Hi, restaurants and mid-size hotels keep asking us for a robot that takes food from the kitchen to tables and rooms in a closed cabinet, so nobody breathes on it or helps themselves on the way. I'd like us to build that enclosed food delivery robot, about 150 a year. It needs three levels: 20 kg on the bottom one and 10 kg on each of the other two. Each takes a 420 × 320 mm tray with dishes up to 190 mm tall. Staff should reach every level from both sides, between 400 and 1,100 mm off the floor, and see what's inside without opening it. A 100 N tug mustn't open it on the way. Spilt soup mustn't reach the electronics.

It works indoors at 0.8 m/s, for an 8-hour shift on one charge. It has to manage 5° ramps fully loaded, cross 8 mm door strips, and stay put on a ramp when it's off. It needs a stop button to IEC 60947-5-1 that halts it within 0.5 m on the level, and a 10 inch touch screen. If it dies with a flat battery, one person must be able to roll it away. Shut, keep it within 650 wide, 750 long and 1,450 high, and under 90 kg empty. It must use our existing dock, which has sprung contacts 82.5 and 100.5 mm above the floor and gives 29.4 V at 5 A.

We want to sell it for around $9,000, so aim for $4,500 to build, with no more than $15,000 of tooling up front. We have a general metal shop with welding, machining and coating, plus an assembly hall. The usual outside suppliers do castings, mouldings, profiles, plastics, printing and electronics.

## Design

Sizes are in mm: x from the middle, y rearward from the front face, z up from the floor.

## What a loaded ramp asks

1. **Load case.** I estimate 70 kg empty and size the drive for 77 kg. With 40 kg of food that is 117 kg, or 1,150 N. A 5° ramp pulls 1,150 × sin 5° = 100 N. Accelerating at 0.5 m/s² adds 59 N, and rolling at 2% adds 23 N. The wheels must push 182 N.

2. **Two hub motors in the middle, four castors.** Each 140 wheel needs 182 × 0.07 / 2 = 6.4 N m. The motor gives 7 rated and 12 peak, and at 110 rpm it runs 0.81 m/s. A gearmotor 80 across at axle height would reach z 110, through the base plate at z 100 and into the battery's place. Two 6003 bearings carry each wheel's 250 N, far below their rating of several kN.

3. **Brakes that hold without power.** Two spring-applied brakes of 5 N m hold 2 × 5 / 0.07 = 143 N against the ramp's 100. I don't go stronger, because I estimate that the empty robot pitches forward at 150 N.

## Six wheels on an uneven floor

4. **Rockers, not springs.** With six rigid wheels, a hollow under a drive wheel takes away its grip. A spring set for the empty robot, about 343 N on the tyres, would ask a friction of 182 / 343 = 0.53 on the loaded ramp. So each side has a rocking carrier with the front castor at its nose and the wheel at its tail. The axle lies 76 behind the pivot and the castor's contact 92 ahead, so on level ground the tyres take 92 / 168 = 55% of what the pivots carry, at any load. I estimate 495 N loaded, which asks 0.37.

5. **Carrier and pivot.** The carrier is 31.75 aluminium plate on two flanged bronze bushes. Rolled plate varies in thickness, so the flanges bear on spot faces 28.4 apart. End play is 35.2 − 28.4 − 2 × 3.175 = 0.45. Rubber buffers end the travel at ±5°.

6. **A dead robot.** A spring-return key at the rear frees the brakes while it is held turned. When the main battery is flat, a reserve battery under the deck feeds the key: 27 V × 1.4 Ah = 38 Wh, against the brakes' 16 W, is over 2 hours on paper. Hand screws that lift the braked wheels would need no power, but would leave the robot on bare castors, with no brake on a ramp. The control board tests the reserve before each trip, and a weak one bars the start.

## Food above, sensors between

7. **Stack.** Battery and electronics lie in the base, and the levels come to z 476, 729 and 955. Four risers leave a slot 51.5 high between base and cabinet for the main lidar. On the roof it would look over chairs and children. The front tower blocks its view ahead, so a small second lidar sits in the tower's face. A depth camera and two drop sensors look through a dark strip in the hatch, and two more drop sensors look down at the rear.

8. **Cabinet frame.** It is welded 6063 tube with 2.1 walls, 4.6 kg in all. The same tubes in steel would be 13.3 kg, high up on a robot that must not tip. Four M8 screws hold it down through the risers.

9. **Doors.** One leaf a side would swing some 510 into the aisle, so there are two, each 256 from pivot to seam. Panes are 6 mm acrylic, 1.4 kg each; glass would weigh twice that. A magnetic lock holds each leaf with 600 N at the top, and one shared by both leaves of a side holds each with 150 N at the foot. A 100 N bump on an open leaf is 25.6 N m. The stop takes it at a lever of 36.7, so with 700 N, on a steel arm with two dowels.

10. **Spills.** The floor is a rimmed tray that drains over its side skirts, outside the base. A clear pane shuts the liner's windows, the deck's cable holes have collars or seals, and both boards are to be varnished, which the model doesn't specify yet.

## Skins without moulds

11. **Folded sheet.** A mould for one large shell could use up the $15,000. Laser-cut, folded panels need none, so the outside is flat faces and rolled corners. The wheel covers are one exception: the hub stands 5.5 past the base's flank, and the blister over it can't be folded. They are vacuum formed over a simple tool.

## Power and cables

12. **Battery.** A mean of 94 W for 8 hours is 752 Wh, 83% of the 906 Wh fitted. Two copper bars meet the dock's contacts. Diodes keep them dead off the dock.

13. **Routes.** Motor cables leave through the hollow axles and loop inward, which takes up the rocking. Three ducts under the deck carry most of the rest. Cabinet cables rise between front panel and liner. The screen's leads plug in behind a cover in the liner. Several 12 V plugs on the control board are alike, so each lead has a printed label with its plug's name.

## How each family is made

- **Base plate and rocker cheeks:** S235, 4.76 thick, laser cut, the plate also folded; slots in it place the cheeks for welding.
- **Skins:** DC01 at 1.21 for the base, 5052 mostly at 1.9 for the cabinet; laser cut and folded, with clinch nuts or tapping screws where thin sheet needs threads.
- **Frame:** sawn tube, TIG welded; panel holes are drilled afterwards in one jig, so welding can't shift them.
- **Carriers:** plasma cut, then milled.
- **Hub parts:** turned 6061; axles turned and ground from C45.
- **Door stiles:** sawn from one extrusion with the pivot's screw port in it.
- **Corner caps, lidar hood, contact block:** sintered PA12. The screen housing is printed resin. At 150 a year none pays for a mould.
- **Panes and windows:** laser-cut acrylic.
- **Bought:** motors, brakes, encoders, bearings, castors, tyres, both batteries, driver, computer, display, lidars, camera, locks, switches and fasteners.

## Order of assembly and service

1. Weld the cheeks to the base plate; add belly tray, buffers, carriers, cheek ties and castors.
2. Build the hub motors on the bench, slide them into the carriers and clamp them.
3. Fit mudguards, camera, fuses, battery, electronics and columns.
4. Slide on the tower, lay the deck on it, then close the base.
5. Bolt down the cabinet frame; fit floor, liner, shelves, locks and doors.
6. Fit front panel, roof, rim and screen; the rear panel closes the cabinet.

The main battery leaves through the hatch; the reserve is changed with the rear cover off. The power board's fuses lie behind a screwed cover at the rear.

## Check against the brief

- **Payload 20 + 10 + 10 kg:** drive sized for it. Each shelf lug takes 25 N at 19 from its weld, about 10 MPa; the loaded run is to be tested.
- **Trays and dishes:** met; shelves are 472 × 522, and the lowest clearance is 212, under the top door locks.
- **Loading height, both sides, visible food:** met, 476 to 955.
- **100 N tug:** to be tested; I estimate that the weakest place, a leaf's lower free corner, holds 138 N.
- **0.8 m/s:** 0.81 at 110 rpm, only 1% in hand; the motor's speed under load is to be tested, and raised if it falls short.
- **5° ramp:** met on torque, as a steady climb asks 123 × 0.07 / 2 = 4.3 N m of the rated 7; and 1.43 times on brakes. Grip is to be tested: a quick stop down the ramp asks 0.47.
- **8 mm strips:** to be tested. I estimate 292 N for a 10 mm sill, against 343 N of peak drive and a friction of 0.52.
- **8 hours:** not shown. It halts with a tenth left, so 752 Wh at an assumed mean load stand against 815, and ageing can use that up. The load has to be measured and the battery sized from it.
- **Stop within 0.5 m:** 0.8² / (2 × 0.9) = 0.36 m, which leaves 0.18 s to react; to be tested. If the driver misses the signal, the brakes close only after 1.2 s, 0.96 m on, so the backup must act sooner.
- **Stop button and 10 inch screen:** met, with a 10.1 inch display and a 16 mm button to be bought to that standard.
- **Flat battery:** open until the motors' drag is measured; the reserve frees the brakes while the key is held. Loaded, the robot then rolls at 23 N on the level and 123 N up a 5° ramp, plus the motors' drag. Its wheels stay down, and brake once the key is let go.
- **Size:** met, 550 × 648 × 1,315 over bolts and screen as drawn; the wider stance makes it 645 wide, and the bumper at most 750 long.
- **Under 90 kg:** 70 estimated, perhaps 77; to be weighed.
- **Dock:** met as drawn, bars at 82.5 and 100.5; with the bumper on, docking is to be tested.
- **Spills:** to be tested.
- **$4,500 and $15,000:** not costed; parts, labour and tools, such as the stiles' die and the wheel covers' form, must be priced before release. Folded sheet, printed small parts and bought drives serve both.

**Weak spots, and what must change:**
- Braking margin is thin when empty: 143 N against 150. Loaded, a quick stop down the ramp just unloads the rear castors. The carriers must move forward under the body until both cases keep a clear margin; how far has to be worked out, and it costs grip.
- About 110 N m tips the empty robot sideways, or some 90 N at roof height. A 100 N tug high on a locked door can therefore tip it when it is empty. Wheels and castors must stand 60 further out: 110 + 687 × 0.06 = 151 N m, against 100 × 1.24 = 124. Castors turned inward, with their trail of 22, can take up to 687 × 0.022 = 15 of that, so a pull on the empty robot must prove it. The carriers can't move out, as the front columns stand there; the wheels need longer axles, and these and the pivots have to be sized for it. The wheel covers are then 645 across, and must shed the floor's drips.
- There is no bumper; it relies on its sensors. A soft bumper with switches must halt it at front and rear; its give, within the 102 of length left, has to be matched to the speed near people. In front it must stay below the hatch and leave the dock a way in to the charging bars.

I haven't yet put the carriers' new place, the wider stance, the bumper or the stop's quicker backup into the model below. Each keeps someone from being hurt, so I hold back its release for all four.

design.py (build123d, millimetres) builds the pieces and their assembly, and ends with product, the parts list, where each made piece names the folder of its shop programs. Its other words: bodies: what moves as one, the first standing still; joins: how the copies of a body hold; joints: a tree, each at 0 in the pose drawn; stops: copies that meet at the end of a range; rolls: how it runs on the floor; cables: drawn only; order: each copy with the way it comes from, and how far; show: about six seconds of the product at work; along: threaded on before the wire is fixed; carries: the load of its use; yearly: how many are made in a year; spec: the ratings, loads, sizes and flows of such a product; drives: what moves each axis; tools: tool points with their payload. Part 1 of 4:

FILE: design.py
"""Enclosed food delivery robot: two hub motors, four castors, a glazed cabinet with three levels.

The datum of the body is on the floor under the middle of the front face. Panels that occur once
are drawn from that datum; pieces that repeat have an origin of their own.
"""
from collections import namedtuple
from math import atan2, copysign, cos, degrees, hypot, radians, sin, tan

from build123d import *

SIDES = (1, -1)  # right, left
UP, DOWN, FRONT, REAR = (0, 0, 1), (0, 0, -1), (0, -1, 0), (0, 1, 0)
CUT, FLIP = Mode.SUBTRACT, Rot(180, 0, 0)

# Sheet gauges, holes by thread, and fits
SKIN, PANEL, ROOF_T, HEAVY, SHELF_T, PLATE, THICK = 1.21, 1.9, 2.28, 3.04, 3.42, 4.76, 12.7
CLEARANCE = {2.9: 3.2, 3: 3.4, 4: 4.5, 5: 5.5, 6: 6.6, 8: 9, 10: 10.5}
PITCH = {3: 0.5, 4: 0.7, 5: 0.8, 6: 1, 8: 1.25}
CLINCH_HOLE, RIVET_HOLE, RIVET_HEAD, RIVET_L = {3: 4.2, 4: 5.4, 6: 8.7}, {4: 6, 5: 7}, 1, 10
LEAD_IN, BOND_GAP, BEARING_FIT, TAPPING_PILOT = 0.5, 0.04, 0.01, 2.3

# Drive wheels
AXLE_Y, WHEEL_X, WHEEL_R, TYRE_W = 288, 207, 70, 48
TYRE_CROWN, TREAD_COUNT, TREAD_SLANT, TREAD_DEPTH, SIPES = 4, 44, 18, 1.5, (-14, -4.5, 4.5, 14)
RIM_D, RIM_BORE, RIM_W = 118, 106, 39
BOSS_D, BOSS_END = 78, 43
# Inside of the hub, along the axle from the tyre's middle
MAGNET_W, MAGNET_BORE, STATOR_D, STACK_W, STATOR_SLOTS = 32, 97, 96, 30, 27
COVER_T, HUB_D, HUB_SCREW_R, HUB_SCREWS = 3, 42, 56, 6
COVER_FACE = RIM_W / 2 + COVER_T
BEARING_BORE, BEARING_D, BEARING_W, BEARING_AT = 17, 35, 10, 8  # 6003
SEAL_D, SEAL_W = 25, 4
CAP_T, WINDING_ROOM, WINDING_CLEAR = 2, (33.5, 48.5), 18
AXLE_START, AXLE_END, AXLE_BORE, AXLE_FLAT = -59, 37.5, 8.5, 6.5
COLLAR_D, STATOR_SEAT, STATOR_AT, STATOR_FLAT, STATOR_WEB, END_FLOAT = 22, 20, 0, 8.5, 4, 0.2
BRAKE_D, BRAKE_START, BRAKE_END, BRAKE_RECESS, BRAKE_SEAT, BRAKE_AT, BRAKE_HUB_END = 72, 23.4, 40.4, 30, 15, 29, 35
DISC_D, DISC_Z, SQUARE, SQUARE_D, SQUARE_END = 58, (25.4, 28.9), 30, 38, 28.5
GROOVE_D, GROOVE_W, CIRCLIP_T = 14.3, 1.1, 1  # DIN 471, 15 mm
GUARD_X, GUARD_HALF, GUARD_TOP, GUARD_FOOT_X, GUARD_HOLE = (183, 240), 77, 157, (192, 212), (204, 89)  # mudguard
LEAD_HOLE, LEAD_HOLE_AT, MOTOR_CABLE, BOOT_L, HUB_THREAD = 6, -4, 7, 10, 8.5
ENCODER_SCREWS = [(-14, 20), (14, 20)]

# Castors
CASTOR_X, CASTOR_YS, CASTOR_R, CASTOR_W, CASTOR_TRAIL = 104, (98, 472), 37.5, 28, 22
CASTOR_PLATE, CASTOR_HOLES, CASTOR_PLATE_T, CASTOR_RACE_Z = 74, 58, 2.5, 90

# Base plate and belly tray
PLATE_Z, PLATE_HALF, PLATE_Y = 100, 238, (4, 584)
PLATE_TOP = PLATE_Z + PLATE
NOTCH_X, NOTCH_Y, NOTCH_HALF, NOTCH_EAR = 135, 291, 75, 20
CASTOR_OPENING = (63, 184), (55, 144)
AIR_SLOT, AIR_PITCH, AIR_GRILLES = 8, 14, ((115, 7, 90), (485, 9, 120))  # middle, number and length of the slots
TRAY_Z, TRAY_HALF, TRAY_REACH = 44, 177, 98
TRAY_FLOOR, TRAY_OPENING = TRAY_Z + HEAVY, ((141, 200), (247, 317))

# Suspension: on each side a rocking carrier shares the load between drive wheel and front castor; the rear castors are rigid
# The tyres carry 43% to 50% of the weight at any load, 495 N of the loaded 1150: standing on 5 degrees asks a friction of 0.22, a quick stop down it 0.47
# Loaded, the castors climb a 10 mm sill with 292 N of the motors' 343 and a friction of 0.52; empty, it pitches at 150 N of braking, and 110 N m hold it down sideways
ROCK, ROCKER_Y, ROCKER_Z, CARRIER_X, CARRIER_W, CARRIER_Z = 5, 212, 180, 164, 31.75, 62
CARRIER_NOSE, CARRIER_BACK, CARRIER_CROWN, CARRIER_TAIL, CARRIER_R = (68, 132), 160, 18, (358, 85), 8
SLOT_W, SLOT_DEPTH, CAP_L, CASTOR_SEAT_L = 17.1, WHEEL_R + AXLE_FLAT - CARRIER_Z, 50, 60
CLAMP_Z, CLAMP_THREAD = WHEEL_R - BEARING_BORE / 2 - THICK, 16
CLAMP_HOLES = [(x, y) for x in (-8.5, 8.5) for y in (-15.5, 15.5)]
JOURNAL_D, BUSH_D, BUSH_L, BUSH_FLANGE_D, BUSH_FLANGE = 15.875, 19.05, 12.7, 25.4, 3.175  # flanged bronze bush 5/8 x 3/4 x 1/2 inch, flange 1 x 1/8 inch
BUSH_SPAN, BUSH_SPOT_D, ROCKER_PLAY = 28.4, 28, 0.45  # the flanges bear on spot faces, which set the rocker's end play
CHEEK_GAP, CHEEK_R, CHEEK_END, CHEEK_TAB = BUSH_SPAN + 2 * BUSH_FLANGE + ROCKER_PLAY, 14, 208, (165, 189)
CHEEK_XS = [CARRIER_X + s * (CHEEK_GAP + PLATE) / 2 for s in SIDES]
TIE_Y, TIE, TIE_THREAD = 160, 19.05, 9
BUFFER_D, BUFFER_H, BUFFERS = 20, 8, {ROCK: (TIE_Y, PLATE_TOP), -ROCK: (335, TRAY_FLOOR)}  # by the angle at which the carrier meets it

# Rear base and its wheel covers
BASE_HALF, BASE_Y, BASE_Z, BASE_R, DECK_TOP = 244.5, (115, 590), 68, 34, 388
BASE_INSIDE = BASE_HALF - SKIN
DECK_Z = DECK_TOP - HEAVY
SLOT_Y, SKIRT_YS, SKIRT_Z = 235, (447, 528), 77
ARCH_HALF, ARCH_CROWN, ARCH_SHOULDER, ARCH_TOP, SEAM = 129, 45, 267, 348, 0.8
ARCH_STEP, ARCH_STEP_Z, ARCH_STEP_R = 4, 250, 2
BLISTER_FOOT, BLISTER_R, BLISTER_H, COVER_WALL = 76, 48, 18, 2.5
TAB_Z, TAB_Y = DECK_TOP - 16, BASE_Y[0] + 8  # the front tab screws are reached under the side covers
BACKING_X, BACKING_HALF, BACKING_Z = BASE_HALF - COVER_WALL - 0.3, 35, ARCH_TOP - 15
CROWN_HOOK_W, CROWN_HOOK_FOOT, CROWN_HOOK_LIP, CROWN_HOOK_T = 40, 28, 12, 3
FUSE_OPENING, FUSE_OPENING_Z, FUSE_COVER_LAP = (190, 110), 205, 16
RAIL_YS, RAIL_TOP, RAIL_HOLE_X = (-110, 110), 288, 229
COLUMN_D, COLUMN_THREAD, COLUMN_YS, REAR_COLUMN = 19.05, 21, (70, 203), (150, 567)
RISER_SEAT, RISER_SPIGOT, LOAD_PLATE_W, LOAD_PLATE_END = 13, (12.7, 2.5), 19, 15

# Front tower
TOWER_HALF, TOWER_DEPTH, TOWER_Z, TOWER_R, TOWER_SEAM = 265.5, 147, (67, 473.5), 44, 218
HATCH_HALF, HATCH_Z, HATCH_R, HATCH_GAP, HATCH_REST = 188.5, (123, 371.5), 9, 2.2, 4
HATCH_SILL, HOOK_XS, STIFFENER_Z = 131, (-120, 120), 262
STRIP_W, STRIP_H, STRIP_Z, LOCK_Z = 291, 25, 207, 350.5
STRIP_LAP, STRIP_PLAY, STRIP_R = 6, 0.3, 5
CAMERA_SIZE, CAMERA_BACK, CAMERA_SCREW_X, STAND_HALF, STAND_GAP, STAND_HOLE = (90, 25, 25), 31, 22.5, 46, 30, (38, 42)
STAND_WING, DROP_EAR, DROP_EAR_SIZE, DROP_EAR_HOLE, DROP_LEAN, DROP_BEND = (142, (174, 196)), (120, 208), (24, 28), 17, 30, 36
REAR_DROPS, DROP_L, SMALL_HOLE = [(s * 212, 565) for s in SIDES], 38, 12.2
SERVICE_Y, SERVICE_Z, SERVICE_W, SERVICE_H, SERVICE_NICK = 94, 359, 75, 119, (2.5, 11)
POCKET_DEPTH, POCKET_LAND, POCKET_FLOOR, MAGNET_ZS = 11.5, 24, (36, 68), (-52.5, 52.5)
HOOD_R, HOOD_Z, CUP_TOP, HOOD_UNDER, LIDAR_D = 32, (401, 446), 426, 442, 38
LIDAR_Z, PINHOLE_Z = 406, 460
CONTACT_W, CONTACT_H, CONTACT_Z, CONTACT_FACE, CONTACT_X = 146, 35, 91.5, -12, 48.5
BAR_L, BAR_H, BAR_DEPTH, BAR_BEVEL, BAR_FACE, BAR_ZS = 140, 6.35, 9.525, 1, -16, (82.5, 100.5)
BAR_BACK, BAR_SCREW_X, BAR_SCREW_Y, BAR_THREAD, BAR_WASHER_T = BAR_FACE + BAR_DEPTH, 18, -3, 5.5, 0.5
TERMINAL_T, TERMINAL_REACH, TERMINAL_L, TERMINAL_WINDOW = 0.8, 7, 9, (22, 8.6)
CAP_TOP, CAP_X, CAP_R = 484, 213, 24
BRACKET_HOLES, CAP_YS = [(-9, 15), (9, 15)], (100, 135)

# Cabinet frame
DEPTH, POST_X, SILL_Z, ROOF_Z = 590, 223.3, 439.5, 1238.9
TUBE, TUBE_H, TUBE_WALL = 25.4, 34.925, 2.1
MIDDLE = DEPTH / 2
POST_YS = (PANEL + TUBE / 2, DEPTH - PANEL - TUBE / 2)
POST_IN, POST_OUT, POST_BACK = POST_X - TUBE / 2, POST_X + TUBE / 2, PANEL + TUBE
SILL_TOP, HEAD_Z, SIDE_RAIL_Z = SILL_Z + TUBE_H, ROOF_Z - TUBE_H, ROOF_Z - TUBE
SILL_Y, CROSS_SILL_YS, KEY_HOLE = (8, DEPTH - PANEL), (43, MIDDLE, POST_YS[1]), 14.5
PANEL_RAIL_T, PANEL_RAIL_ZS, TUBE_VENT = 12.7, (489, 887.5), 3
SHELF_TOPS, SHELF_HALF, SHELF_L = (729, 955), 235, 522
LUG_X, LUG_W, LUG_L, LUG_HOLE = 229.5, 13, 28, 19
FLOOR_YS, PIVOT_LUG_YS, STRIP_YS = (170, 360, 520), (505, 532), (-195, 0, 195)
FLOOR_ENDS, FLOOR_RIM, FLOOR_TONGUE, FLOOR_SIDE = (POST_BACK - 1.5, DEPTH - PANEL - 0.5), 16, POST_IN - 1.6, POST_IN + 5.5

# Front panel and liner
PANEL_HALF, PANEL_RETURN = 239.8, 14
PANEL_SCREW_Z, PANEL_SCREW_PITCH, PANEL_SCREW_ROWS, TOP_SCREW_X = 540, 170, 5, 145
PANEL_HOLE, PLUG_Z, PLUG_D, PLUG_HOLE = 6.6, 863, 7, 5
WINDOWS = {"upper": (236, 910, 1133), "lower": (253, 535, 865)}  # width, bottom, top
WINDOW_R, WINDOW_LAP, WINDOW_T, HUMP_R, HUMP_TOP = 13, 7, 3, 40, 556.5
LINER_WINDOWS, LINER_SCREW_ZS = [(216, 922, 1121), (216, 548, 848)], (625, 862, 1120)
LINER_PANE_T, ACCESS_HALF, ACCESS_Z, ACCESS_LAP, ACCESS_SCREW_ZS = 2, 150, 1142, 16, (1152, 1190)
GRILLES = [(x, z) for x in (-159, 159) for z in (948.5, 1069)]
GRILLE_RINGS, GRILLE_PITCH, GRILLE_HOLE = 5, 4.05, 2.1
VENT_X, VENT_Z, VENT_PITCH, VENT_HOLES = 198, 1008, 5.9, 8
STOP_Z, STOP_TRAVEL = 513, 4
LIGHT_W, LIGHT_T, FRONT_LIGHT_X, FRONT_LIGHT_Z = 10, 3, 113.5, (530, 1140)
REAR_LIGHT_X, REAR_LIGHT_Z = 211, (477, 1186)
RELEASE_AT, RELEASE_L = (180, DEPTH, 1185), 30  # in the rear panel, where the robot is pushed

# Doors
# A locked leaf is held at both ends of its free edge: with 600 N at the top, and with 150 N at the foot
PIVOT_X, PIVOT_Y, PANE_X, PANE_T, PANE_Z, DOOR_GAP = 250, 39.3, 257.5, 6, (440.5, 1206), 2
STILE_X, STILE_Y, STILE_R = (-5, 16), (-8.3, 11.7), 1.5  # about the pivot
STILE_SCREW_Y, DOOR_TOP, PIVOT_FLANGE, PIVOT_HOLE = 5.7, 1206.2, 1, 8
REBATE_X, GLAZING_W = PANE_X - PIVOT_X, 11.112
PORT_D, PORT_THREAD, PANE_HOLE, PANE_THREAD, PIVOT_THREAD = 4.2, 12, 4, 7, 9.5
WASHER_T, FOOT_T = 1, SHELF_T  # the foot bushes stand through their seats, so their own length sets the end play of 0.5
FOOT_SEAT = {"front": CAP_TOP, "rear": SILL_Z}
STILE_FOOT, STILE_TOP = {leaf: z + PIVOT_FLANGE + WASHER_T for leaf, z in FOOT_SEAT.items()}, DOOR_TOP - HEAVY
STILE_PITCH = {"front": 220, "rear": 232}
STRIP_UNDER = SIDE_RAIL_Z - PLATE
DOOR_SWING, STOP_PIN, STOP_PIN_D, ARM_BACK, ARM_SLANT = 100, (2.5, 40), 8.5, -11, 30  # about the pivot
# The stop arm's first dowel locates it; the second stands in a slot that points at the first, and keeps it from turning
ARM_HOLE, DOWELS, DOWEL_D, DOWEL_L, DOWEL_HOLE = 5.1, [(-1, 7.7), (11, -4.3)], 4, 16, 15
ARM_SLOT_L, ARM_SLOT_W = 4.6, 4.05
ARM_SLOT_ANGLE = degrees(atan2(DOWELS[1][1] - DOWELS[0][1], DOWELS[1][0] - DOWELS[0][0]))
ARMATURE_Z, ARMATURE_T, ARMATURE_SCREW, ARMATURE_PINS, PIN_HOLE = 1183, 10, 37, (14, 73), 4.2  # from the seam
MAGLOCK_X, MAGLOCK_HOLES = 237, (20, 70)
BOLT_Z, BOLT_THROW, BOLT_EAR, KEEPER_Y, GUIDE_Y = 463, 16, 10, -9, 24  # from the seam
BOLT_D, BOLT_AXIS, BOLT_TIP, BOLT_KNOB, EAR_T = 5, 4, -14, 13, 4
KEEPER_SETTING, KEEPER_SLOT = 3, 4.3
FOOT_LOCK_Z, FOOT_LOCK_L, FOOT_LOCK_H, FOOT_LOCK_HOLES, FOOT_LOCK_SINK = 457, 72, 24, (-26, 26), 4
FOOT_LOCK_T, FOOT_ARMATURE = PANE_X - PLATE - POST_OUT, ((-23, 8), (-18, 18))  # the armature about its screws

# Roof and screen
ROOF_HALF, ROOF_END, ROOF_SKIRT, ROOF_STEP = 264, 612, 1209, 16
ROOF_TOP = ROOF_Z + ROOF_T
FENCE_X, FENCE_Y, FENCE_REACH, FENCE_R, FENCE_W, FENCE_H = 208, 303, 233, 42, 15.875, 14.287
FENCE_JOINT = 0.3
FENCE_SIDE_HOLES = [(FENCE_X, y) for y in (-100, 100)]
FENCE_END_HOLES = [(150, y) for y in (-FENCE_REACH, FENCE_REACH)]
SCREEN_W, SCREEN_H, SCREEN_T, SCREEN_TILT, SCREEN_WALL = 249, 168, 38, 15, 2.5
GLASS_W, GLASS_H, GLASS_T, BUTTON_AT, MICROPHONE_AT = 230, 148, 1.5, (63, -29), (100, -29)
SCREEN_SCREW_X, SCREEN_SCREW_ZS, INSERT_D, INSERT_L = 105, (1160, 1193), 5, 6
SCREEN = Plane(origin=(0, -15, 1234), x_dir=(1, 0, 0), z_dir=(0, -cos(radians(SCREEN_TILT)), sin(radians(SCREEN_TILT))))

# Battery and electronics
BATTERY_W, BATTERY_L, BATTERY_H, STRAP_YS, STRAP_HOLE_X = 160, 220, 90, (-53, 53), 96
BATTERY_Z, BATTERY_PLAY, FOAM_T, FOAM_FITTED = PLATE_TOP + SKIN, 1, 8, 5.4
FUSES, FUSE_SIZE, FUSE_HOLES = {"main": (202, 118), "charge": (226, 118)}, (20, 40, 20), [(0, -26), (0, 26)]
RACK_TOP, RACK_HALF, RACK_Y = 135, 176, (405, 555)
BOARD_W, POWER_L, CONTROL_L, BOARD_T, BOARD_Z = 104, 140, 100, 1.6, RACK_TOP - PANEL + 8
POWER_HOLES, CONTROL_HOLES = ([(x, y) for x in (-47, 47) for y in ys] for ys in ((-65, -7, 65), (-45, 45)))
POWER_AT, CONTROL_AT, DRIVER_AT, RELAY_AT = (-2, 480), (112, 460), (-116, 480), (112, 534)
DRIVER_SIZE, COMPUTER_SIZE, RELAY_SIZE = (97, 128, 31), (150, 110, 42), (36, 32, 36)
DRIVER_HOLES = [(x, y) for x in (-35, 35) for y in (-69, 69)]
RELAY_HOLES = [(-26, 0), (26, 0)]
COMPUTER_AT, COMPUTER_HOLES = (0, 125), [(x, y) for x in (-82, 82) for y in (-40, 40)]
RESERVE_AT, RESERVE_SIZE, RESERVE_HOLES = (75, 300), (56, 110, 20), [(-35, 0), (35, 0)]
SCANNER_AT, SCANNER_HOLES = (0, 470), [(x, y) for x in (-29, 29) for y in (-29, 29)]
POWER_PLUGS = {"battery": (-30, -54), "drive": (-30, 14), "bars": (26, -62), "socket": (8, -62), "charge": (-9, -62), "control": (44, -40), "screen": (44, 7), "computer": (44, 35)}
CONTROL_PLUGS = {"supply": (-45, 27), "stop": (-45, 9), "computer": (-45, -8), "driver": (-45, -26), "relay": (-33, 43), "brake 1": (-22, 43), "brake 2": (-11, 43),
                 "receiver": (2, 43), "drop 3": (16, 43), "drop 4": (30, 43), "drop 1": (27, -33), "drop 2": (13, -33), "release": (45, 31),
                 "foot lock 1": (45, 18), "foot lock 2": (45, 8), "reserve": (-20, 10),
                 **{f"lock {k + 1}": (18 * k - 27, -43) for k in range(4)}, **{f"light {k + 1}": (45, 10 * k - 32) for k in range(4)}}
GROMMET_HOLE, GROMMET_COLLAR, LIDAR_GROMMET, LIDAR_CABLE = 16, 8, (0, 400), 3.5
PLATE_GROMMETS = [(s * 120, AXLE_Y + 62) for s in SIDES]
HARNESS_X = 180
DECK_GROMMETS = [(s * HARNESS_X, 52) for s in SIDES] + [(0, 52), (-202, 46)]  # cabinet, cabinet, front sensors, screen
LINER_GROMMETS = [(s * HARNESS_X, 1190) for s in SIDES]
SCREEN_CABLE_Y = POST_YS[0]
DUCT_W, DUCT_H, DUCT_X, DUCT_END, SIDE_DUCT_L, MIDDLE_DUCT_L = 40, 30, 150, 385, 235, 150
CLIP_SIZE, CLIP_L, CLIP_BORE = 14, 10, 10
CAVITY_Y, RAIL_LANE = POST_BACK - CLIP_SIZE / 2, (FENCE_X - TUBE / 2 - CLIP_SIZE / 2, ROOF_Z - TUBE / 2)
LINER_CLIPS = [(x, z) for x in (HARNESS_X, -HARNESS_X, DECK_GROMMETS[3][0]) for z in (650, 1100)]
RAIL_CLIP_YS, PLATE_CLIP = (110, 220, 480), (120, 42)
COUPLING_X, COUPLING_Y, COUPLING_Z, COUPLING_L = 60, PANEL + CLIP_SIZE / 2, 1172, 60


# ---------------------------------------------------------------- modelling aids

def level(z):
    return Plane.XY.offset(z)


def facing(y):
    """The upright plane across y; its normal points to the front."""
    return Plane.XZ.offset(-y)


def flank(x):
    return Plane.YZ.offset(x)


def seats(points, way):
    return [Plane(origin=p, z_dir=way).location for p in points]


def spread(centre, pattern, z):
    return [(centre[0] + x, centre[1] + y, z) for x, y in pattern]


def span(us, vs, radius=0, mode=Mode.ADD):
    """A rectangle between two pairs of coordinates, in the open sketch."""
    with Locations((sum(us) / 2, sum(vs) / 2)):
        size = abs(us[1] - us[0]), abs(vs[1] - vs[0])
        RectangleRounded(*size, radius, mode=mode) if radius else Rectangle(*size, mode=mode)


def block(xs, ys, zs, mode=Mode.ADD):
    with Locations((sum(xs) / 2, sum(ys) / 2, sum(zs) / 2)):
        Box(abs(xs[1] - xs[0]), abs(ys[1] - ys[0]), abs(zs[1] - zs[0]), mode=mode)


def both(half):
    return -half, half


def bore(places, d, depth, mode=CUT):
    """A round hole (or peg) that runs down the z axis of each place."""
    with Locations(*places):
        Cylinder(d / 2, depth, align=(Align.CENTER, Align.CENTER, Align.MAX), mode=mode)


def round_off(sketch, points, radius):
    fillet([sketch.vertices().sort_by_distance((*p, 0))[0] for p in points], radius)


def fold(plane, line, t, width, radii=None):
    """Adds bent sheet: its middle line lies on the plane, and it is extruded by width. Inner radii are t unless given."""
    points = [Vector(p) for p in line]
    normals = [(b - a).normalized().rotate(Axis.Z, 90) for a, b in zip(points, points[1:])]
    mitres = [(m + n) / (1 + m.dot(n)) for m, n in zip(normals[:1] + normals, normals + normals[-1:])]
    left, right = ([tuple(p + m * k * t / 2)[:2] for p, m in zip(points, mitres)] for k in (1, -1))
    with BuildSketch() as section:
        Polygon(*left, *right[::-1], align=None)
        for i, radius in enumerate(radii or [t] * (len(line) - 2), 1):
            inner, outer = (left, right) if normals[i - 1].cross(normals[i]).Z > 0 else (right, left)
            round_off(section, [outer[i]], radius + t)
            round_off(section, [inner[i]], radius)
    extrude(plane * section.sketch, amount=width, dir=plane.z_dir)


def hat(foot, leg, low, high):
    """Middle line of a hat section."""
    return [(-foot, low), (-leg, low), (-leg, high), (leg, high), (leg, low), (foot, low)]


def turn(profile, plane=Plane.XY, mode=Mode.ADD):
    """Revolves (radius, height) points about the plane's normal."""
    with BuildSketch(Plane.XZ) as section:
        Polygon(*profile, align=None)
    revolve(plane * section.sketch, Axis(plane.origin, plane.z_dir), mode=mode)


def ring(outside, inside, z0, z1):
    return [(inside / 2, z0), (outside / 2, z0), (outside / 2, z1), (inside / 2, z1)]


def tube(plane, w, h, length):
    with BuildSketch(plane) as section:
        Rectangle(w, h)
        Rectangle(w - 2 * TUBE_WALL, h - 2 * TUBE_WALL, mode=CUT)
    extrude(section.sketch, amount=length)


def simple(profile):
    """A standard part that is one revolved profile."""
    with BuildPart() as piece:
        turn(profile)
    return piece.part


# ---------------------------------------------------------------- where the repeated units stand

def across(s):
    return s, 0, 0


def half_turn(s):
    return Rot(0, 0, 0 if s > 0 else 180)


WHEELS = [Plane(origin=(s * WHEEL_X, AXLE_Y, WHEEL_R), x_dir=(0, s, 0), z_dir=across(s)).location for s in SIDES]
STRUTS = [Pos(s * CARRIER_X, AXLE_Y, 0) * half_turn(s) for s in SIDES]
ARCHES = [Pos(0, AXLE_Y, 0) * half_turn(s) for s in SIDES]
GUARDS = [Pos(0, NOTCH_Y, 0) * half_turn(s) for s in SIDES]
ROCKERS = [Plane(origin=(s * CARRIER_X, ROCKER_Y, ROCKER_Z), x_dir=(0, s, 0), z_dir=across(s)).location for s in SIDES]
FEET = [Pos(s * CASTOR_X, CASTOR_YS[0], 0) * half_turn(s) for s in SIDES]
FOOT_HOLES = [(CARRIER_X - CASTOR_X + x, y) for x, y in CLAMP_HOLES]
DROP_EARS = [Pos(s * DROP_EAR[0], CAMERA_BACK + PANEL / 2, DROP_EAR[1]) * Rot(0, -s * DROP_LEAN, 0) for s in SIDES]
DROP_SEATS = ([ear * Rot(DROP_BEND, 0, 0) * Pos(0, -PANEL / 2, DROP_EAR_HOLE) * Rot(90, 0, 0) for ear in DROP_EARS]
              + seats([(x, y, PLATE_Z) for x, y in REAR_DROPS], DOWN))
TERMINALS = [Plane(origin=(0, BAR_BACK, z), x_dir=across(s), z_dir=REAR).location for s, z in zip(SIDES, BAR_ZS)]
CASTORS = [(s * CASTOR_X, y) for y in CASTOR_YS for s in SIDES]
COLUMNS = [(s * POST_X, y) for y in COLUMN_YS for s in SIDES] + [(s * REAR_COLUMN[0], REAR_COLUMN[1]) for s in SIDES]
POCKETS = [Plane(origin=(s * (TOWER_HALF - SKIN), SERVICE_Y, SERVICE_Z), x_dir=(0, s, 0), z_dir=across(s)).location for s in SIDES]
LUGS = [Pos(s * LUG_X, MIDDLE - e * (MIDDLE - POST_BACK), z - SHELF_T - PLATE) * half_turn(e) for z in SHELF_TOPS for e in SIDES for s in SIDES]
Door = namedtuple("Door", "side end leaf")  # end: -1 toward the front, 1 toward the rear
DOORS = [Door(s, e, leaf) for e, leaf in ((-1, "front"), (1, "rear")) for s in SIDES]


def from_seam(door, distance):
    return MIDDLE + door.end * distance


def pivot(door, z):
    return door.side * PIVOT_X, from_seam(door, MIDDLE - PIVOT_Y), z


def on_door(door, origin):
    """Places a piece that is drawn for the right front door and is alike above and below its middle."""
    return Plane(origin=origin, x_dir=across(door.side), z_dir=(0, 0, -door.side * door.end)).location


def bolt_screw_y(door):
    return MIDDLE + (KEEPER_Y if door.end < 0 else GUIDE_Y)


def stile_middle(leaf):
    return (STILE_FOOT[leaf] + STILE_TOP) / 2


def stile_screws(leaf):
    return [(k - 1.5) * STILE_PITCH[leaf] for k in range(4)]


# ---------------------------------------------------------------- screws: all in metal are set with medium-strength threadlocker, but none that touches acrylic

Screws = namedtuple("Screws", "standard d length places names")
SCREW_KINDS = {"ISO7380": "Button screw", "ISO7045": "Pan screw", "ISO4762": "Cap screw", "ISO10642": "Countersunk screw", "TAPPING": "Tapping screw", "ISO7379": "Shoulder screw"}
SCREWS = {}  # by standard and size: the seat of every copy


def screw_name(standard):
    kind, size = standard.split()
    return f"{SCREW_KINDS[kind]} {size}"


def screws(standard, points, way=None):
    """A set of screws with their heads toward way; points that are places already need none."""
    places = seats(points, way) if way else list(points)
    d, length = (float(v) for v in standard.split()[1].lstrip("M").split("x"))
    fitted = SCREWS.setdefault(standard, [])
    names = [f"{screw_name(standard)}-{len(fitted) + k + 1}" for k in range(len(places))]
    fitted += places
    return Screws(standard, d, length, places, names)


def sideways(points):
    """Seats on both flanks, from points on the right one."""
    return [place for s in SIDES for place in seats([(s * x, y, z) for x, y, z in points], across(s))]


def clear(*sets):
    for group in sets:
        bore(group.places, CLEARANCE[group.d], group.length)


def blind_thread(places, d, depth):
    """A tapped hole, with the tap drill three pitches deeper."""
    bore(places, d, depth)
    bore(places, d - PITCH[d], depth + 3 * PITCH[d])


def tap(*sets):
    for group in sets:
        bore(group.places, group.d, group.length + 2)


Nuts = namedtuple("Nuts", "d places names hosts")
NUTS = {}  # by name: the seat of every copy


def nuts(kind, screw_set, depth, hosts):
    """A nut for each screw of a set, seated on the face that lies depth beneath its head, in the piece named."""
    name = f"{kind} nut M{screw_set.d:g}"
    places = [p * Pos(0, 0, -depth) * (FLIP if kind == "Clinch" else Pos()) for p in screw_set.places]
    fitted = NUTS.setdefault(name, [])
    names = [f"{name}-{len(fitted) + k + 1}" for k in range(len(places))]
    fitted += places
    return Nuts(screw_set.d, places, names, [hosts(p.position) if callable(hosts) else hosts for p in places])


def either(piece):
    """The right or the left copy of a piece, by where a point lies."""
    return lambda p: f"{piece}-{1 if p.X > 0 else 2}"


def post_or_rail(end):
    return lambda p: either(f"{end} post")(p) if p.Z < HEAD_Z else f"{end} head rail-1"


def clinch_holes(*sets):
    for group in sets:
        bore(group.places, CLINCH_HOLE[group.d], PLATE)


def rivet_holes(d, points, way):
    """Countersunk holes through one wall of a tube, for flush rivet nuts."""
    r = RIVET_HOLE[d] / 2
    for place in seats(points, way):
        turn([(0, 0), (r + RIVET_HEAD, 0), (r, -RIVET_HEAD), (r, -TUBE_WALL), (0, -TUBE_WALL)], Plane(place), CUT)


HUB_CIRCLE = PolarLocations(HUB_SCREW_R, HUB_SCREWS).locations
CASTOR_PATTERN = [(x, y) for x in both(CASTOR_HOLES / 2) for y in both(CASTOR_HOLES / 2)]
PANEL_POINTS = [(s * POST_X, PANEL_SCREW_Z + k * PANEL_SCREW_PITCH) for s in SIDES for k in range(PANEL_SCREW_ROWS)]
PANEL_POINTS += [(s * TOP_SCREW_X, PANEL_POINTS[-1][1]) for s in SIDES]

CASTOR_SCREWS = [screws("ISO7380 M6x12", spread(c, CASTOR_PATTERN, PLATE_Z - CASTOR_PLATE_T), DOWN) for c in CASTORS]
TRAY_SCREWS = screws("ISO7380 M5x8", [(s * x, AXLE_Y + y, PLATE_Z - HEAVY) for s in SIDES for x in (122, 162) for y in both(TRAY_REACH + 14)], DOWN)
FOOT_SCREWS = [screws("ISO7380 M6x16", [foot * Pos(x, y, PLATE_Z) * FLIP for x, y in FOOT_HOLES]) for foot in FEET]
ROCKER_SCREWS = screws("ISO4762 M10x60", [rocker * FLIP * Pos(0, 0, CHEEK_GAP / 2 + PLATE) for rocker in ROCKERS])
TIE_SCREWS = screws("ISO7380 M6x12", [seat for s in SIDES for e in SIDES for seat in seats([(s * CARRIER_X + e * (CHEEK_GAP / 2 + PLATE), TIE_Y, ROCKER_Z)], across(e))])
CLAMP_SCREWS = [screws("ISO7380 M6x25", [strut * Pos(x, y, CLAMP_Z) * FLIP for x, y in CLAMP_HOLES]) for strut in STRUTS]
INNER_HUB_SCREWS = [screws("ISO7380 M3x10", [wheel * FLIP * p * Pos(0, 0, COVER_FACE) for p in HUB_CIRCLE]) for wheel in WHEELS]
OUTER_HUB_SCREWS = [screws("ISO7380 M3x12", [wheel * p * Pos(0, 0, COVER_FACE + CAP_T) for p in HUB_CIRCLE]) for wheel in WHEELS]
HEAD_SCREWS = [screws("ISO7380 M3x6", [wheel * Pos(x, y, STATOR_AT - 2.5) * FLIP for x, y in ENCODER_SCREWS]) for wheel in WHEELS]
STRAP_SCREWS = screws("ISO7380 M5x8", [(s * STRAP_HOLE_X, AXLE_Y + y, BATTERY_Z + SKIN) for y in STRAP_YS for s in SIDES], UP)
RACK_SCREWS = screws("ISO7380 M4x6", [(s * (RACK_HALF + 14), y, PLATE_TOP + PANEL) for s in SIDES for y in (RACK_Y[0] + 14, RACK_Y[1] - 14)], UP)
FUSE_SCREWS = screws("ISO7380 M4x8", [p for place in FUSES.values() for p in spread(place, FUSE_HOLES, PLATE_TOP + 3)], UP)
GUARD_SCREWS = screws("ISO7380 M4x6", [guard * Pos(GUARD_HOLE[0], y, PLATE_TOP + SKIN) for guard in GUARDS for y in both(GUARD_HOLE[1])])
STAND_SCREWS = screws("ISO7380 M4x6", [(x, STAND_HOLE[1], PLATE_TOP + PANEL) for x in both(STAND_HOLE[0])], UP)
CAMERA_SCREWS = screws("ISO7380 M3x6", [(x, CAMERA_BACK + PANEL, STRIP_Z) for x in both(CAMERA_SCREW_X)], REAR)
BOARD_POSTS = spread(POWER_AT, POWER_HOLES, RACK_TOP - PANEL) + spread(CONTROL_AT, CONTROL_HOLES, RACK_TOP - PANEL)
BOARD_SCREWS = screws("ISO7380 M3x6", [(x, y, BOARD_Z + BOARD_T) for x, y, _ in BOARD_POSTS], UP)
DRIVER_SCREWS = screws("ISO7380 M4x8", spread(DRIVER_AT, DRIVER_HOLES, RACK_TOP + 3), UP)
RELAY_SCREWS = screws("ISO7380 M4x8", spread(RELAY_AT, RELAY_HOLES, RACK_TOP + 3), UP)
COLUMN_SCREWS = screws("ISO4762 M8x20", [(x, y, PLATE_Z) for x, y in COLUMNS], DOWN)
DECK_SCREWS = screws("ISO7380 M8x20", [(x, y, DECK_TOP) for x, y in COLUMNS[4:]], UP)
CABINET_SCREWS = screws("ISO4762 M8x80", [(x, y, SILL_Z + TUBE_WALL + PLATE) for x, y in COLUMNS[:4]], UP)
COMPUTER_SCREWS = screws("ISO7380 M4x8", spread(COMPUTER_AT, COMPUTER_HOLES, DECK_Z - 3), DOWN)
RESERVE_SCREWS = screws("ISO7380 M4x8", spread(RESERVE_AT, RESERVE_HOLES, DECK_Z - 3), DOWN)
SCANNER_SCREWS = screws("ISO7380 M3x8", spread(SCANNER_AT, SCANNER_HOLES, DECK_Z), DOWN)
SKIRT_SCREWS = screws("ISO7380 M3x6", sideways([(BASE_HALF, y, SKIRT_Z) for y in SKIRT_YS]))
TAB_SCREWS = screws("ISO7380 M3x6", sideways([(BASE_HALF, TAB_Y, TAB_Z)]) + seats([(x, BASE_Y[1], TAB_Z) for x in both(85)], REAR))
FUSE_COVER_SCREWS = screws("TAPPING 2.9x9.5", [(x, BASE_Y[1] + SKIN, FUSE_OPENING_Z + z) for x in both((FUSE_OPENING[0] + FUSE_COVER_LAP) / 2) for z in both(FUSE_OPENING[1] / 2)], REAR)
RAIL_SCREWS = screws("ISO7380 M4x6", [arch * Pos(RAIL_HOLE_X, y, PLATE_Z - SKIN) * FLIP for arch in ARCHES for y in RAIL_YS])
SLOT_WALL_SCREWS = screws("ISO7380 M4x8", [(x, SLOT_Y - 15, DECK_TOP + SKIN) for x in (-105, 0, 105)], UP)
BRACKET_SCREWS = screws("ISO7380 M4x6", [p for s in SIDES for p in spread((s * CONTACT_X, 0), BRACKET_HOLES, PLATE_Z - PANEL)], DOWN)
CONTACT_SCREWS = screws("ISO7045 M4x16", [(s * CONTACT_X, CONTACT_FACE + 2, CONTACT_Z) for s in SIDES], FRONT)
BAR_SEATS = seats([(s * BAR_SCREW_X, BAR_SCREW_Y, z) for z in BAR_ZS for s in SIDES], REAR)
BAR_SCREWS = screws("ISO7380 M3x8", [seat * Pos(0, 0, BAR_WASHER_T) for seat in BAR_SEATS])
TERMINAL_SCREWS = screws("ISO7380 M3x6", [terminal * Pos(0, 0, TERMINAL_T + BAR_WASHER_T) for terminal in TERMINALS])  # metal on metal, under a spring washer
TOWER_FOOT_SCREWS = screws("ISO7380 M4x10", [(x, 20, PLATE_Z) for x in both(160)], DOWN)
TOWER_HEAD_SCREWS = screws("ISO7380 M4x8", [(x, 21, DECK_Z - PANEL) for x in both(150)], DOWN)  # reached through the hatch
HOOD_SCREWS = screws("TAPPING 2.9x9.5", [(x, SKIN, 413) for x in both(27.5)], REAR)
LIDAR_SCREWS = screws("ISO7380 M3x8", [(x, -9, LIDAR_Z - 3) for x in both(9)], DOWN)
CAM_SCREWS = screws("ISO7380 M4x8", [(0, 18, LOCK_Z)], REAR)
CAP_SCREWS = screws("ISO7380 M5x20", [(s * POST_X, y, CAP_TOP) for s in SIDES for y in CAP_YS], UP)
FLOOR_SCREWS = screws("ISO7380 M4x10", [(s * POST_X, y, SILL_TOP + SKIN) for s in SIDES for y in FLOOR_YS], UP)
LINER_SCREWS = screws("ISO7380 M4x10", [(s * POST_X, POST_BACK + SKIN, z) for s in SIDES for z in LINER_SCREW_ZS], REAR)
ACCESS_SCREWS = screws("ISO7380 M3x6", [(x, POST_BACK + 2 * SKIN, z) for x in both(ACCESS_HALF + ACCESS_LAP / 2) for z in ACCESS_SCREW_ZS], REAR)
SHELF_SCREWS = [screws("ISO7380 M4x8", [lug * Pos(0, LUG_HOLE, PLATE + SHELF_T) for lug in LUGS[4 * k:4 * k + 4]]) for k in range(2)]
PIVOT_LUG_SCREWS = screws("ISO7380 M5x16", [(s * POST_X, y, SILL_Z - FOOT_T) for s in SIDES for y in PIVOT_LUG_YS], DOWN)
STRIP_SCREWS = screws("ISO7380 M5x16", [(s * FENCE_X, MIDDLE + y, STRIP_UNDER) for s in SIDES for y in STRIP_YS], DOWN)
STOP_SCREWS = [screws("ISO4762 M5x8", [(s * (PIVOT_X + STOP_PIN[0]), y, STRIP_UNDER) for y in (PIVOT_Y + STOP_PIN[1], DEPTH - PIVOT_Y - STOP_PIN[1])], DOWN)
               for s in SIDES]  # their heads stop the doors
MAGLOCK_SCREWS = [screws("ISO7380 M4x10", [(s * MAGLOCK_X, MIDDLE + e * y, SIDE_RAIL_Z) for e in SIDES for y in MAGLOCK_HOLES], UP) for s in SIDES]
PANE_SCREWS = [screws("ISO10642 M3x14" if d.leaf == "front" else "ISO7380 M3x14",
                      [(d.side * (PIVOT_X + STILE_X[1]), pivot(d, 0)[1] - d.end * STILE_SCREW_Y, stile_middle(d.leaf) + z) for z in stile_screws(d.leaf)], across(d.side)) for d in DOORS]
ARMATURE_SCREWS = [screws("ISO7380 M5x12", [(d.side * (PANE_X + PANE_T), from_seam(d, ARMATURE_SCREW), ARMATURE_Z)], across(d.side)) for d in DOORS]
BOLT_SCREWS = [screws("ISO10642 M3x14", [(d.side * (PANE_X - PLATE), bolt_screw_y(d), BOLT_Z + z) for z in both(BOLT_EAR)], across(-d.side)) for d in DOORS]
FOOT_LOCK_SCREWS = screws("ISO7380 M4x20", sideways([(POST_OUT + FOOT_LOCK_T - FOOT_LOCK_SINK, MIDDLE + y, FOOT_LOCK_Z) for y in FOOT_LOCK_HOLES]))
HEAD_PIVOTS = [screws("ISO7379 M5x10", [pivot(d, DOOR_TOP)], UP) for d in DOORS]  # the long shoulder takes up the frame's tolerance
FOOT_PIVOTS = [screws("ISO7379 M5x6", [pivot(d, STILE_FOOT[d.leaf] - WASHER_T)], DOWN) for d in DOORS]  # the shoulder bears on a steel washer
FRONT_SCREWS = screws("ISO7045 M5x12", [(x, 0, z) for x, z in PANEL_POINTS], FRONT)
REAR_SCREWS = screws("ISO7045 M5x12", [(x, DEPTH, z) for x, z in PANEL_POINTS], REAR)
FENCES = [Pos(0, FENCE_Y, ROOF_TOP) * half_turn(s) for s in SIDES]
ROOF_SCREWS = screws("ISO7380 M4x25", [fence * Pos(x, y, FENCE_H) for fence in FENCES for x, y in FENCE_SIDE_HOLES])
FENCE_SCREWS = screws("ISO7380 M4x20", [fence * Pos(x, y, FENCE_H) for fence in FENCES for x, y in FENCE_END_HOLES])
SCREEN_SCREWS = screws("ISO7380 M4x8", [(x, PANEL, z) for z in SCREEN_SCREW_ZS for x in both(SCREEN_SCREW_X)], REAR)
INSERTS = seats([(x, 0, z) for z in SCREEN_SCREW_ZS for x in both(SCREEN_SCREW_X)], REAR)

# Steel threads for thin sheet and tube
CASTOR_NUTS = [nuts("Clinch", group, CASTOR_PLATE_T + PLATE, either("Castor foot") if k < 2 else "Base plate-1") for k, group in enumerate(CASTOR_SCREWS)]
RACK_NUTS = [nuts("Clinch", group, 3 + PANEL, "Electronics tray-1") for group in (DRIVER_SCREWS, RELAY_SCREWS)]
DECK_NUTS = [nuts("Clinch", group, grip + HEAVY, "Deck-1") for group, grip in ((COMPUTER_SCREWS, 3), (RESERVE_SCREWS, 3), (SLOT_WALL_SCREWS, SKIN), (TAB_SCREWS, SKIN), (TOWER_HEAD_SCREWS, PANEL))]
TOWER_NUTS = nuts("Clinch", TOWER_FOOT_SCREWS, PLATE + PANEL, "Hatch frame-1")
ACCESS_NUTS = nuts("Clinch", ACCESS_SCREWS, 2 * SKIN, "Liner-1")

CONTACT_NUTS = nuts("Clinch", CONTACT_SCREWS, SKIN + PANEL - CONTACT_FACE - 2, either("Contact bracket"))
ROOF_NUTS = nuts("Clinch", FENCE_SCREWS, FENCE_H + ROOF_T, "Roof-1")
FRAME_NUTS = [nuts("Rivet", group, grip, hosts) for group, grip, hosts in (
    (FRONT_SCREWS, PANEL, post_or_rail("Front")), (REAR_SCREWS, PANEL, post_or_rail("Rear")),
    (LINER_SCREWS, SKIN, either("Front post")), (FLOOR_SCREWS, SKIN, either("Sill")), (CAP_SCREWS, CAP_TOP - SILL_TOP, either("Sill")),
    (PIVOT_LUG_SCREWS, FOOT_T, either("Sill")), (STRIP_SCREWS, PLATE, either("Side head rail")), (ROOF_SCREWS, FENCE_H + ROOF_T, either("Side head rail")),
    (FOOT_LOCK_SCREWS, FOOT_LOCK_T - FOOT_LOCK_SINK, either("Sill")))]


# ---------------------------------------------------------------- chassis

def make_base_plate():
    tab_y = SKIRT_YS[0] - 15, SKIRT_YS[1] + 15
    with BuildPart() as plate:
        with BuildSketch(level(PLATE_Z)):
            span(both(PLATE_HALF), PLATE_Y, 36)
            span(both(27), (-10, 52), 6, CUT)  # way for the charging leads
            for y, count, length in AIR_GRILLES:  # cooling air rises under the computer and the electronics tray
                with Locations((0, y)), GridLocations(1, AIR_PITCH, 1, count):
                    SlotOverall(length, AIR_SLOT, mode=CUT)
            for s in SIDES:
                span((s * NOTCH_X, s * BACKING_X), [NOTCH_Y + y for y in both(NOTCH_HALF + NOTCH_EAR)])  # ears back up the wheel cover beside its blister
                span((s * NOTCH_X, s * 260), [NOTCH_Y + y for y in both(NOTCH_HALF)], 5, CUT)
                span([s * x for x in CASTOR_OPENING[0]], CASTOR_OPENING[1], 5, CUT)
                with Locations(*[(s * x, sum(CHEEK_TAB) / 2) for x in CHEEK_XS]):
                    Rectangle(PLATE + 0.3, CHEEK_TAB[1] - CHEEK_TAB[0] + 0.3, mode=CUT)
                span((s * 229, s * 260), (tab_y[0] - 5, tab_y[1] + 5), mode=CUT)  # bend relief
            with Locations(*PLATE_GROMMETS):
                Circle(GROMMET_HOLE / 2, mode=CUT)
            with Locations(*REAR_DROPS):
                Circle(SMALL_HOLE / 2, mode=CUT)
        extrude(amount=PLATE)
        for s in SIDES:  # skirt tabs
            x, z = s * (BASE_INSIDE - PLATE / 2), PLATE_Z + PLATE / 2
            fold(facing(tab_y[1]), [(s * 220, z), (x, z), (x, BASE_Z + 2)], PLATE, tab_y[1] - tab_y[0])
        tap(TRAY_SCREWS, STRAP_SCREWS, RACK_SCREWS, FUSE_SCREWS, SKIRT_SCREWS, RAIL_SCREWS, BRACKET_SCREWS, GUARD_SCREWS, STAND_SCREWS)
        clear(COLUMN_SCREWS, TOWER_FOOT_SCREWS)
        clinch_holes(*CASTOR_NUTS[2:])
    return plate.part


def make_belly_tray():
    with BuildPart() as tray:
        section = hat(TRAY_REACH + 25, TRAY_REACH - HEAVY / 2, PLATE_Z - HEAVY / 2, TRAY_Z + HEAVY / 2)
        fold(flank(-TRAY_HALF), [(AXLE_Y + y, z) for y, z in section], HEAVY, 2 * TRAY_HALF)
        with BuildSketch(level(TRAY_Z)):  # the axle caps are reached through these
            for s in SIDES:
                span([s * x for x in TRAY_OPENING[0]], TRAY_OPENING[1], 4)
        extrude(amount=HEAVY, mode=CUT)
        clear(TRAY_SCREWS)
    return tray.part


def make_mudguard():
    """Origin on the floor, midway between the base plate's notches."""
    with BuildPart() as guard:
        fold(flank(GUARD_X[0]), hat(GUARD_HOLE[1] + 7, GUARD_HALF, PLATE_TOP + SKIN / 2, GUARD_TOP - SKIN / 2), SKIN, GUARD_X[1] - GUARD_X[0])
        for xs in zip(GUARD_X, GUARD_FOOT_X):  # its feet leave room for cheek and column
            block(xs, both(2 * GUARD_HALF), (PLATE_Z, PLATE_TOP + 3), CUT)
        bore([Pos(GUARD_HOLE[0], y, PLATE_TOP + SKIN) for y in both(GUARD_HOLE[1])], CLEARANCE[4], SKIN)
    return guard.part


def make_camera_stand():
    """Its ears aim the front drop sensors through the hatch's window, 31 degrees down and 20 outward."""
    y, z, (width, length) = CAMERA_BACK + PANEL / 2, PLATE_TOP + PANEL / 2, DROP_EAR_SIZE
    with BuildPart() as stand:
        fold(flank(-STAND_HALF), [(STAND_HOLE[1] + 16, z), (y, z), (y, STRIP_Z + CAMERA_SIZE[2] / 2)], PANEL, 2 * STAND_HALF)
        with BuildSketch(facing(CAMERA_BACK)):  # the charging leads pass between its feet
            span(both(STAND_GAP), (0, PLATE_TOP + 20), 5)
        extrude(amount=-40, mode=CUT)
        block(both(STAND_WING[0]), (CAMERA_BACK, CAMERA_BACK + PANEL), STAND_WING[1])
        for ear in DROP_EARS:
            line = [(0, -22), (0, 0), (-length * sin(radians(DROP_BEND)), length * cos(radians(DROP_BEND)))]
            fold(Plane(ear * flank(-width / 2).location), line, PANEL, width)
        bore(DROP_SEATS[:2], SMALL_HOLE, PANEL)
        clear(STAND_SCREWS, CAMERA_SCREWS)
    return stand.part


def buffer_pad(angle, *ys):
    """Points of the carrier's underside, which lies flat on its buffer at that angle."""
    drop = ROCKER_Z - BUFFERS[angle][1] - BUFFER_H
    return [(y, ROCKER_Z - (drop + (y - ROCKER_Y) * sin(radians(angle))) / cos(radians(angle))) for y in ys]


def carrier_outline(stock=0):
    """Drawn flat: x as the robot's y, y as its z. stock: what is left for the mill on the seats of castor foot and axle."""
    (nose, nose_top), (tail, tail_top), crown = CARRIER_NOSE, CARRIER_TAIL, ROCKER_Z + CARRIER_CROWN
    heel, front, rear = nose + CASTOR_SEAT_L, AXLE_Y - CAP_L / 2, AXLE_Y + CAP_L / 2
    (chin, throat), tail_pad = buffer_pad(ROCK, heel, TIE_Y + 8), buffer_pad(-ROCK, rear, tail)
    arch_line = [throat, (ROCKER_Y - 2, CARRIER_BACK - 2), (front, tail_top)]
    back = [(tail, tail_top), (rear + 8, tail_top + 5), (ROCKER_Y + 11, crown), (ROCKER_Y - 16, crown), (TIE_Y + 16, CARRIER_BACK), (TIE_Y - 22, CARRIER_BACK), (nose, nose_top)]
    with BuildSketch() as outline:
        Polygon((nose, PLATE_TOP - stock), (heel, PLATE_TOP - stock), chin, *arch_line, (front, CARRIER_Z - stock), (rear, CARRIER_Z - stock), *tail_pad, *back, align=None)
        round_off(outline, arch_line + back, CARRIER_R)
    return outline.sketch


def make_carrier():
    """The rocker: castor foot under its nose, axle in a slot under its leg."""
    with BuildPart() as carrier:
        extrude(carrier_outline(), amount=CARRIER_W / 2, both=True)
        block([AXLE_Y + y for y in both(SLOT_W / 2)], (0, CARRIER_Z + SLOT_DEPTH), both(CARRIER_W), CUT)
        flanks = [Pos(ROCKER_Y, ROCKER_Z) * face * Pos(0, 0, CARRIER_W / 2) for face in (Pos(), FLIP)]
        bore(flanks, BUSH_SPOT_D, (CARRIER_W - BUSH_SPAN) / 2)
        bore(flanks[:1], BUSH_D, CARRIER_W)
        chamfer(carrier.edges().filter_by(GeomType.CIRCLE).filter_by(lambda e: e.is_closed).group_by(SortBy.RADIUS)[0], LEAD_IN)
        blind_thread(seats([(middle + y, z, x) for middle, z in ((CASTOR_YS[0], PLATE_TOP), (AXLE_Y, CARRIER_Z)) for x, y in CLAMP_HOLES], FRONT), 6, CLAMP_THREAD)
    return carrier.part


def make_axle_cap():
    with BuildPart() as cap:
        with BuildSketch():
            RectangleRounded(CARRIER_W, CAP_L, 4)
            with Locations(*CLAMP_HOLES):
                Circle(CLEARANCE[6] / 2, mode=CUT)
        extrude(amount=THICK)
    return cap.part


def make_castor_foot():
    """Origin on the floor under the swivel."""
    with BuildPart() as foot:
        with BuildSketch(level(PLATE_Z)):
            span((-CASTOR_PLATE / 2, CARRIER_X + CARRIER_W / 2 - CASTOR_X), both(CASTOR_PLATE / 2), 7)
            for d, points in ((CLINCH_HOLE[6], CASTOR_PATTERN), (CLEARANCE[6], FOOT_HOLES)):
                with Locations(*points):
                    Circle(d / 2, mode=CUT)
        extrude(amount=PLATE)
    return foot.part


def make_rocker_cheek():
    """Drawn flat: x as the robot's y, y as its z. Its tab stands in a slot of the base plate."""
    with BuildPart() as cheek:
        with BuildSketch() as outline:
            span((TIE_Y - CHEEK_R, CHEEK_END), (PLATE_TOP, ROCKER_Z))
            span(CHEEK_TAB, (PLATE_Z + 0.5, PLATE_TOP))
            with Locations(((TIE_Y + ROCKER_Y) / 2, ROCKER_Z)):
                SlotCenterToCenter(ROCKER_Y - TIE_Y, 2 * CHEEK_R)
            round_off(outline, [(CHEEK_END, ROCKER_Z - CHEEK_R)], 3)
            for d, y in ((10, ROCKER_Y), (6, TIE_Y)):
                with Locations((y, ROCKER_Z)):
                    Circle(CLEARANCE[d] / 2, mode=CUT)
        extrude(amount=PLATE / 2, both=True)
    return cheek.part


SLEEVE_OUTSIDE = [(JOURNAL_D / 2 - LEAD_IN, CHEEK_GAP / 2), (JOURNAL_D / 2, CHEEK_GAP / 2 - LEAD_IN)]


def make_rocker_sleeve():
    """Clamped between the cheeks; the carrier's bushes turn on it."""
    with BuildPart() as sleeve:
        turn([(CLEARANCE[10] / 2, CHEEK_GAP / 2), *SLEEVE_OUTSIDE, *[(r, -z) for r, z in SLEEVE_OUTSIDE[::-1]], (CLEARANCE[10] / 2, -CHEEK_GAP / 2)])
    return sleeve.part


def make_cheek_tie():
    """Keeps the cheeks square under the side loads of wheel and castor."""
    with BuildPart() as tie:
        Box(CHEEK_GAP, TIE, TIE)
        blind_thread(sideways([(CHEEK_GAP / 2, 0, 0)]), 6, TIE_THREAD)
    return tie.part


def make_column():
    length = DECK_Z - PLATE_TOP
    with BuildPart() as column:
        bore([FLIP], COLUMN_D, length, Mode.ADD)
        blind_thread([Pos(0, 0, length), FLIP], 8, COLUMN_THREAD)
    return column.part


RISER_OUTSIDE = [(RISER_SPIGOT[0] / 2 - LEAD_IN, -RISER_SPIGOT[1]), (RISER_SPIGOT[0] / 2, LEAD_IN - RISER_SPIGOT[1]), (RISER_SPIGOT[0] / 2, 0), (COLUMN_D / 2, 0)]
RISER_BORE, RISER_L = COLUMN_D / 2, SILL_Z - DECK_TOP


def make_riser():
    """Its spigot stands in the deck."""
    with BuildPart() as riser:
        turn([(RISER_BORE / 2, -RISER_SPIGOT[1]), *RISER_OUTSIDE, (COLUMN_D / 2, RISER_L), (RISER_BORE / 2, RISER_L)])
    return riser.part


def make_load_plate():
    """Lies in the sill, under the heads of the cabinet's screws."""
    with BuildPart() as plate:
        with BuildSketch():
            span(both(LOAD_PLATE_W / 2), (COLUMN_YS[0] - LOAD_PLATE_END, COLUMN_YS[1] + LOAD_PLATE_END), 4)
            with Locations(*[(0, y) for y in COLUMN_YS]):
                Circle(CLEARANCE[8] / 2, mode=CUT)
        extrude(amount=PLATE)
    return plate.part


def make_deck():
    half, back, mid, low = BASE_INSIDE - 0.3, BASE_Y[1] - SKIN, DECK_Z + HEAVY / 2, TAB_Z - 8
    tabs = [(BASE_INSIDE, TAB_Y, 14, low), (BACKING_X, AXLE_Y, BACKING_HALF, BACKING_Z)]
    with BuildPart() as deck:
        with BuildSketch(level(DECK_Z)):
            span(both(half), (PLATE_Y[0], back - 0.3), BASE_R - SKIN)
            span(both(103.5), (back - 8, back), mode=CUT)  # bend reliefs
            for s in SIDES:
                for face, y, reach, _ in tabs:
                    span((s * (face - 8), s * BASE_HALF), (y - reach - 3.5, y + reach + 3.5), mode=CUT)
            with Locations(*DECK_GROMMETS, LIDAR_GROMMET):
                Circle(GROMMET_HOLE / 2, mode=CUT)
        extrude(amount=HEAVY)
        # Tabs hold the rear cover and the wheel covers' crowns
        fold(flank(-100), [(back - 20, mid), (back - HEAVY / 2, mid), (back - HEAVY / 2, low)], HEAVY, 200)
        for s in SIDES:
            for face, y, reach, bottom in tabs:
                x = s * (face - HEAVY / 2)
                fold(facing(y + reach), [(s * 220, mid), (x, mid), (x, bottom)], HEAVY, 2 * reach)
        bore([Pos(x, y, DECK_TOP) for x, y in COLUMNS[:4]], RISER_SEAT, HEAVY)
        clear(DECK_SCREWS, SCANNER_SCREWS)
        clinch_holes(*DECK_NUTS)
    return deck.part


def make_battery_tray():
    end = BATTERY_L / 2 + BATTERY_PLAY + SKIN / 2
    with BuildPart() as tray:
        fold(flank(-107), [(-end, 18), (-end, SKIN / 2), (end, SKIN / 2), (end, 18)], SKIN, 214)
        bore([Pos(s * STRAP_HOLE_X, y, SKIN) for s in SIDES for y in STRAP_YS], CLEARANCE[5], SKIN)
    return tray.part


def make_battery_strap():
    with BuildPart() as strap:
        fold(facing(12.5), hat(106, BATTERY_W / 2 + BATTERY_PLAY + SKIN / 2, SKIN / 2, BATTERY_H + FOAM_FITTED + SKIN / 2), SKIN, 25)
        bore([Pos(s * STRAP_HOLE_X, 0, SKIN) for s in SIDES], CLEARANCE[5], SKIN)
    return strap.part


def make_battery_pad():
    with BuildPart() as pad:
        with BuildSketch():
            RectangleRounded(BATTERY_W - 20, 22, 2)
        extrude(amount=FOAM_T)
    return pad.part


def make_electronics_tray():
    with BuildPart() as tray:
        fold(facing(RACK_Y[1]), hat(RACK_HALF + 24, RACK_HALF, PLATE_TOP + PANEL / 2, RACK_TOP - PANEL / 2), PANEL, RACK_Y[1] - RACK_Y[0])
        bore([Pos(x, y, RACK_TOP) for x, y, _ in BOARD_POSTS], CLINCH_HOLE[3], PANEL)
        clear(RACK_SCREWS)
        clinch_holes(*RACK_NUTS)
    return tray.part


def bare_board(length, holes):
    with BuildSketch() as outline:
        RectangleRounded(BOARD_W, length, 3)
        with Locations(*holes):
            Circle(1.6, mode=CUT)
    return outline.sketch


def make_power_board():
    with BuildPart() as board:
        extrude(bare_board(POWER_L, POWER_HOLES), amount=BOARD_T)
    return board.part


def make_control_board():
    with BuildPart() as board:
        extrude(bare_board(CONTROL_L, CONTROL_HOLES), amount=BOARD_T)
    return board.part
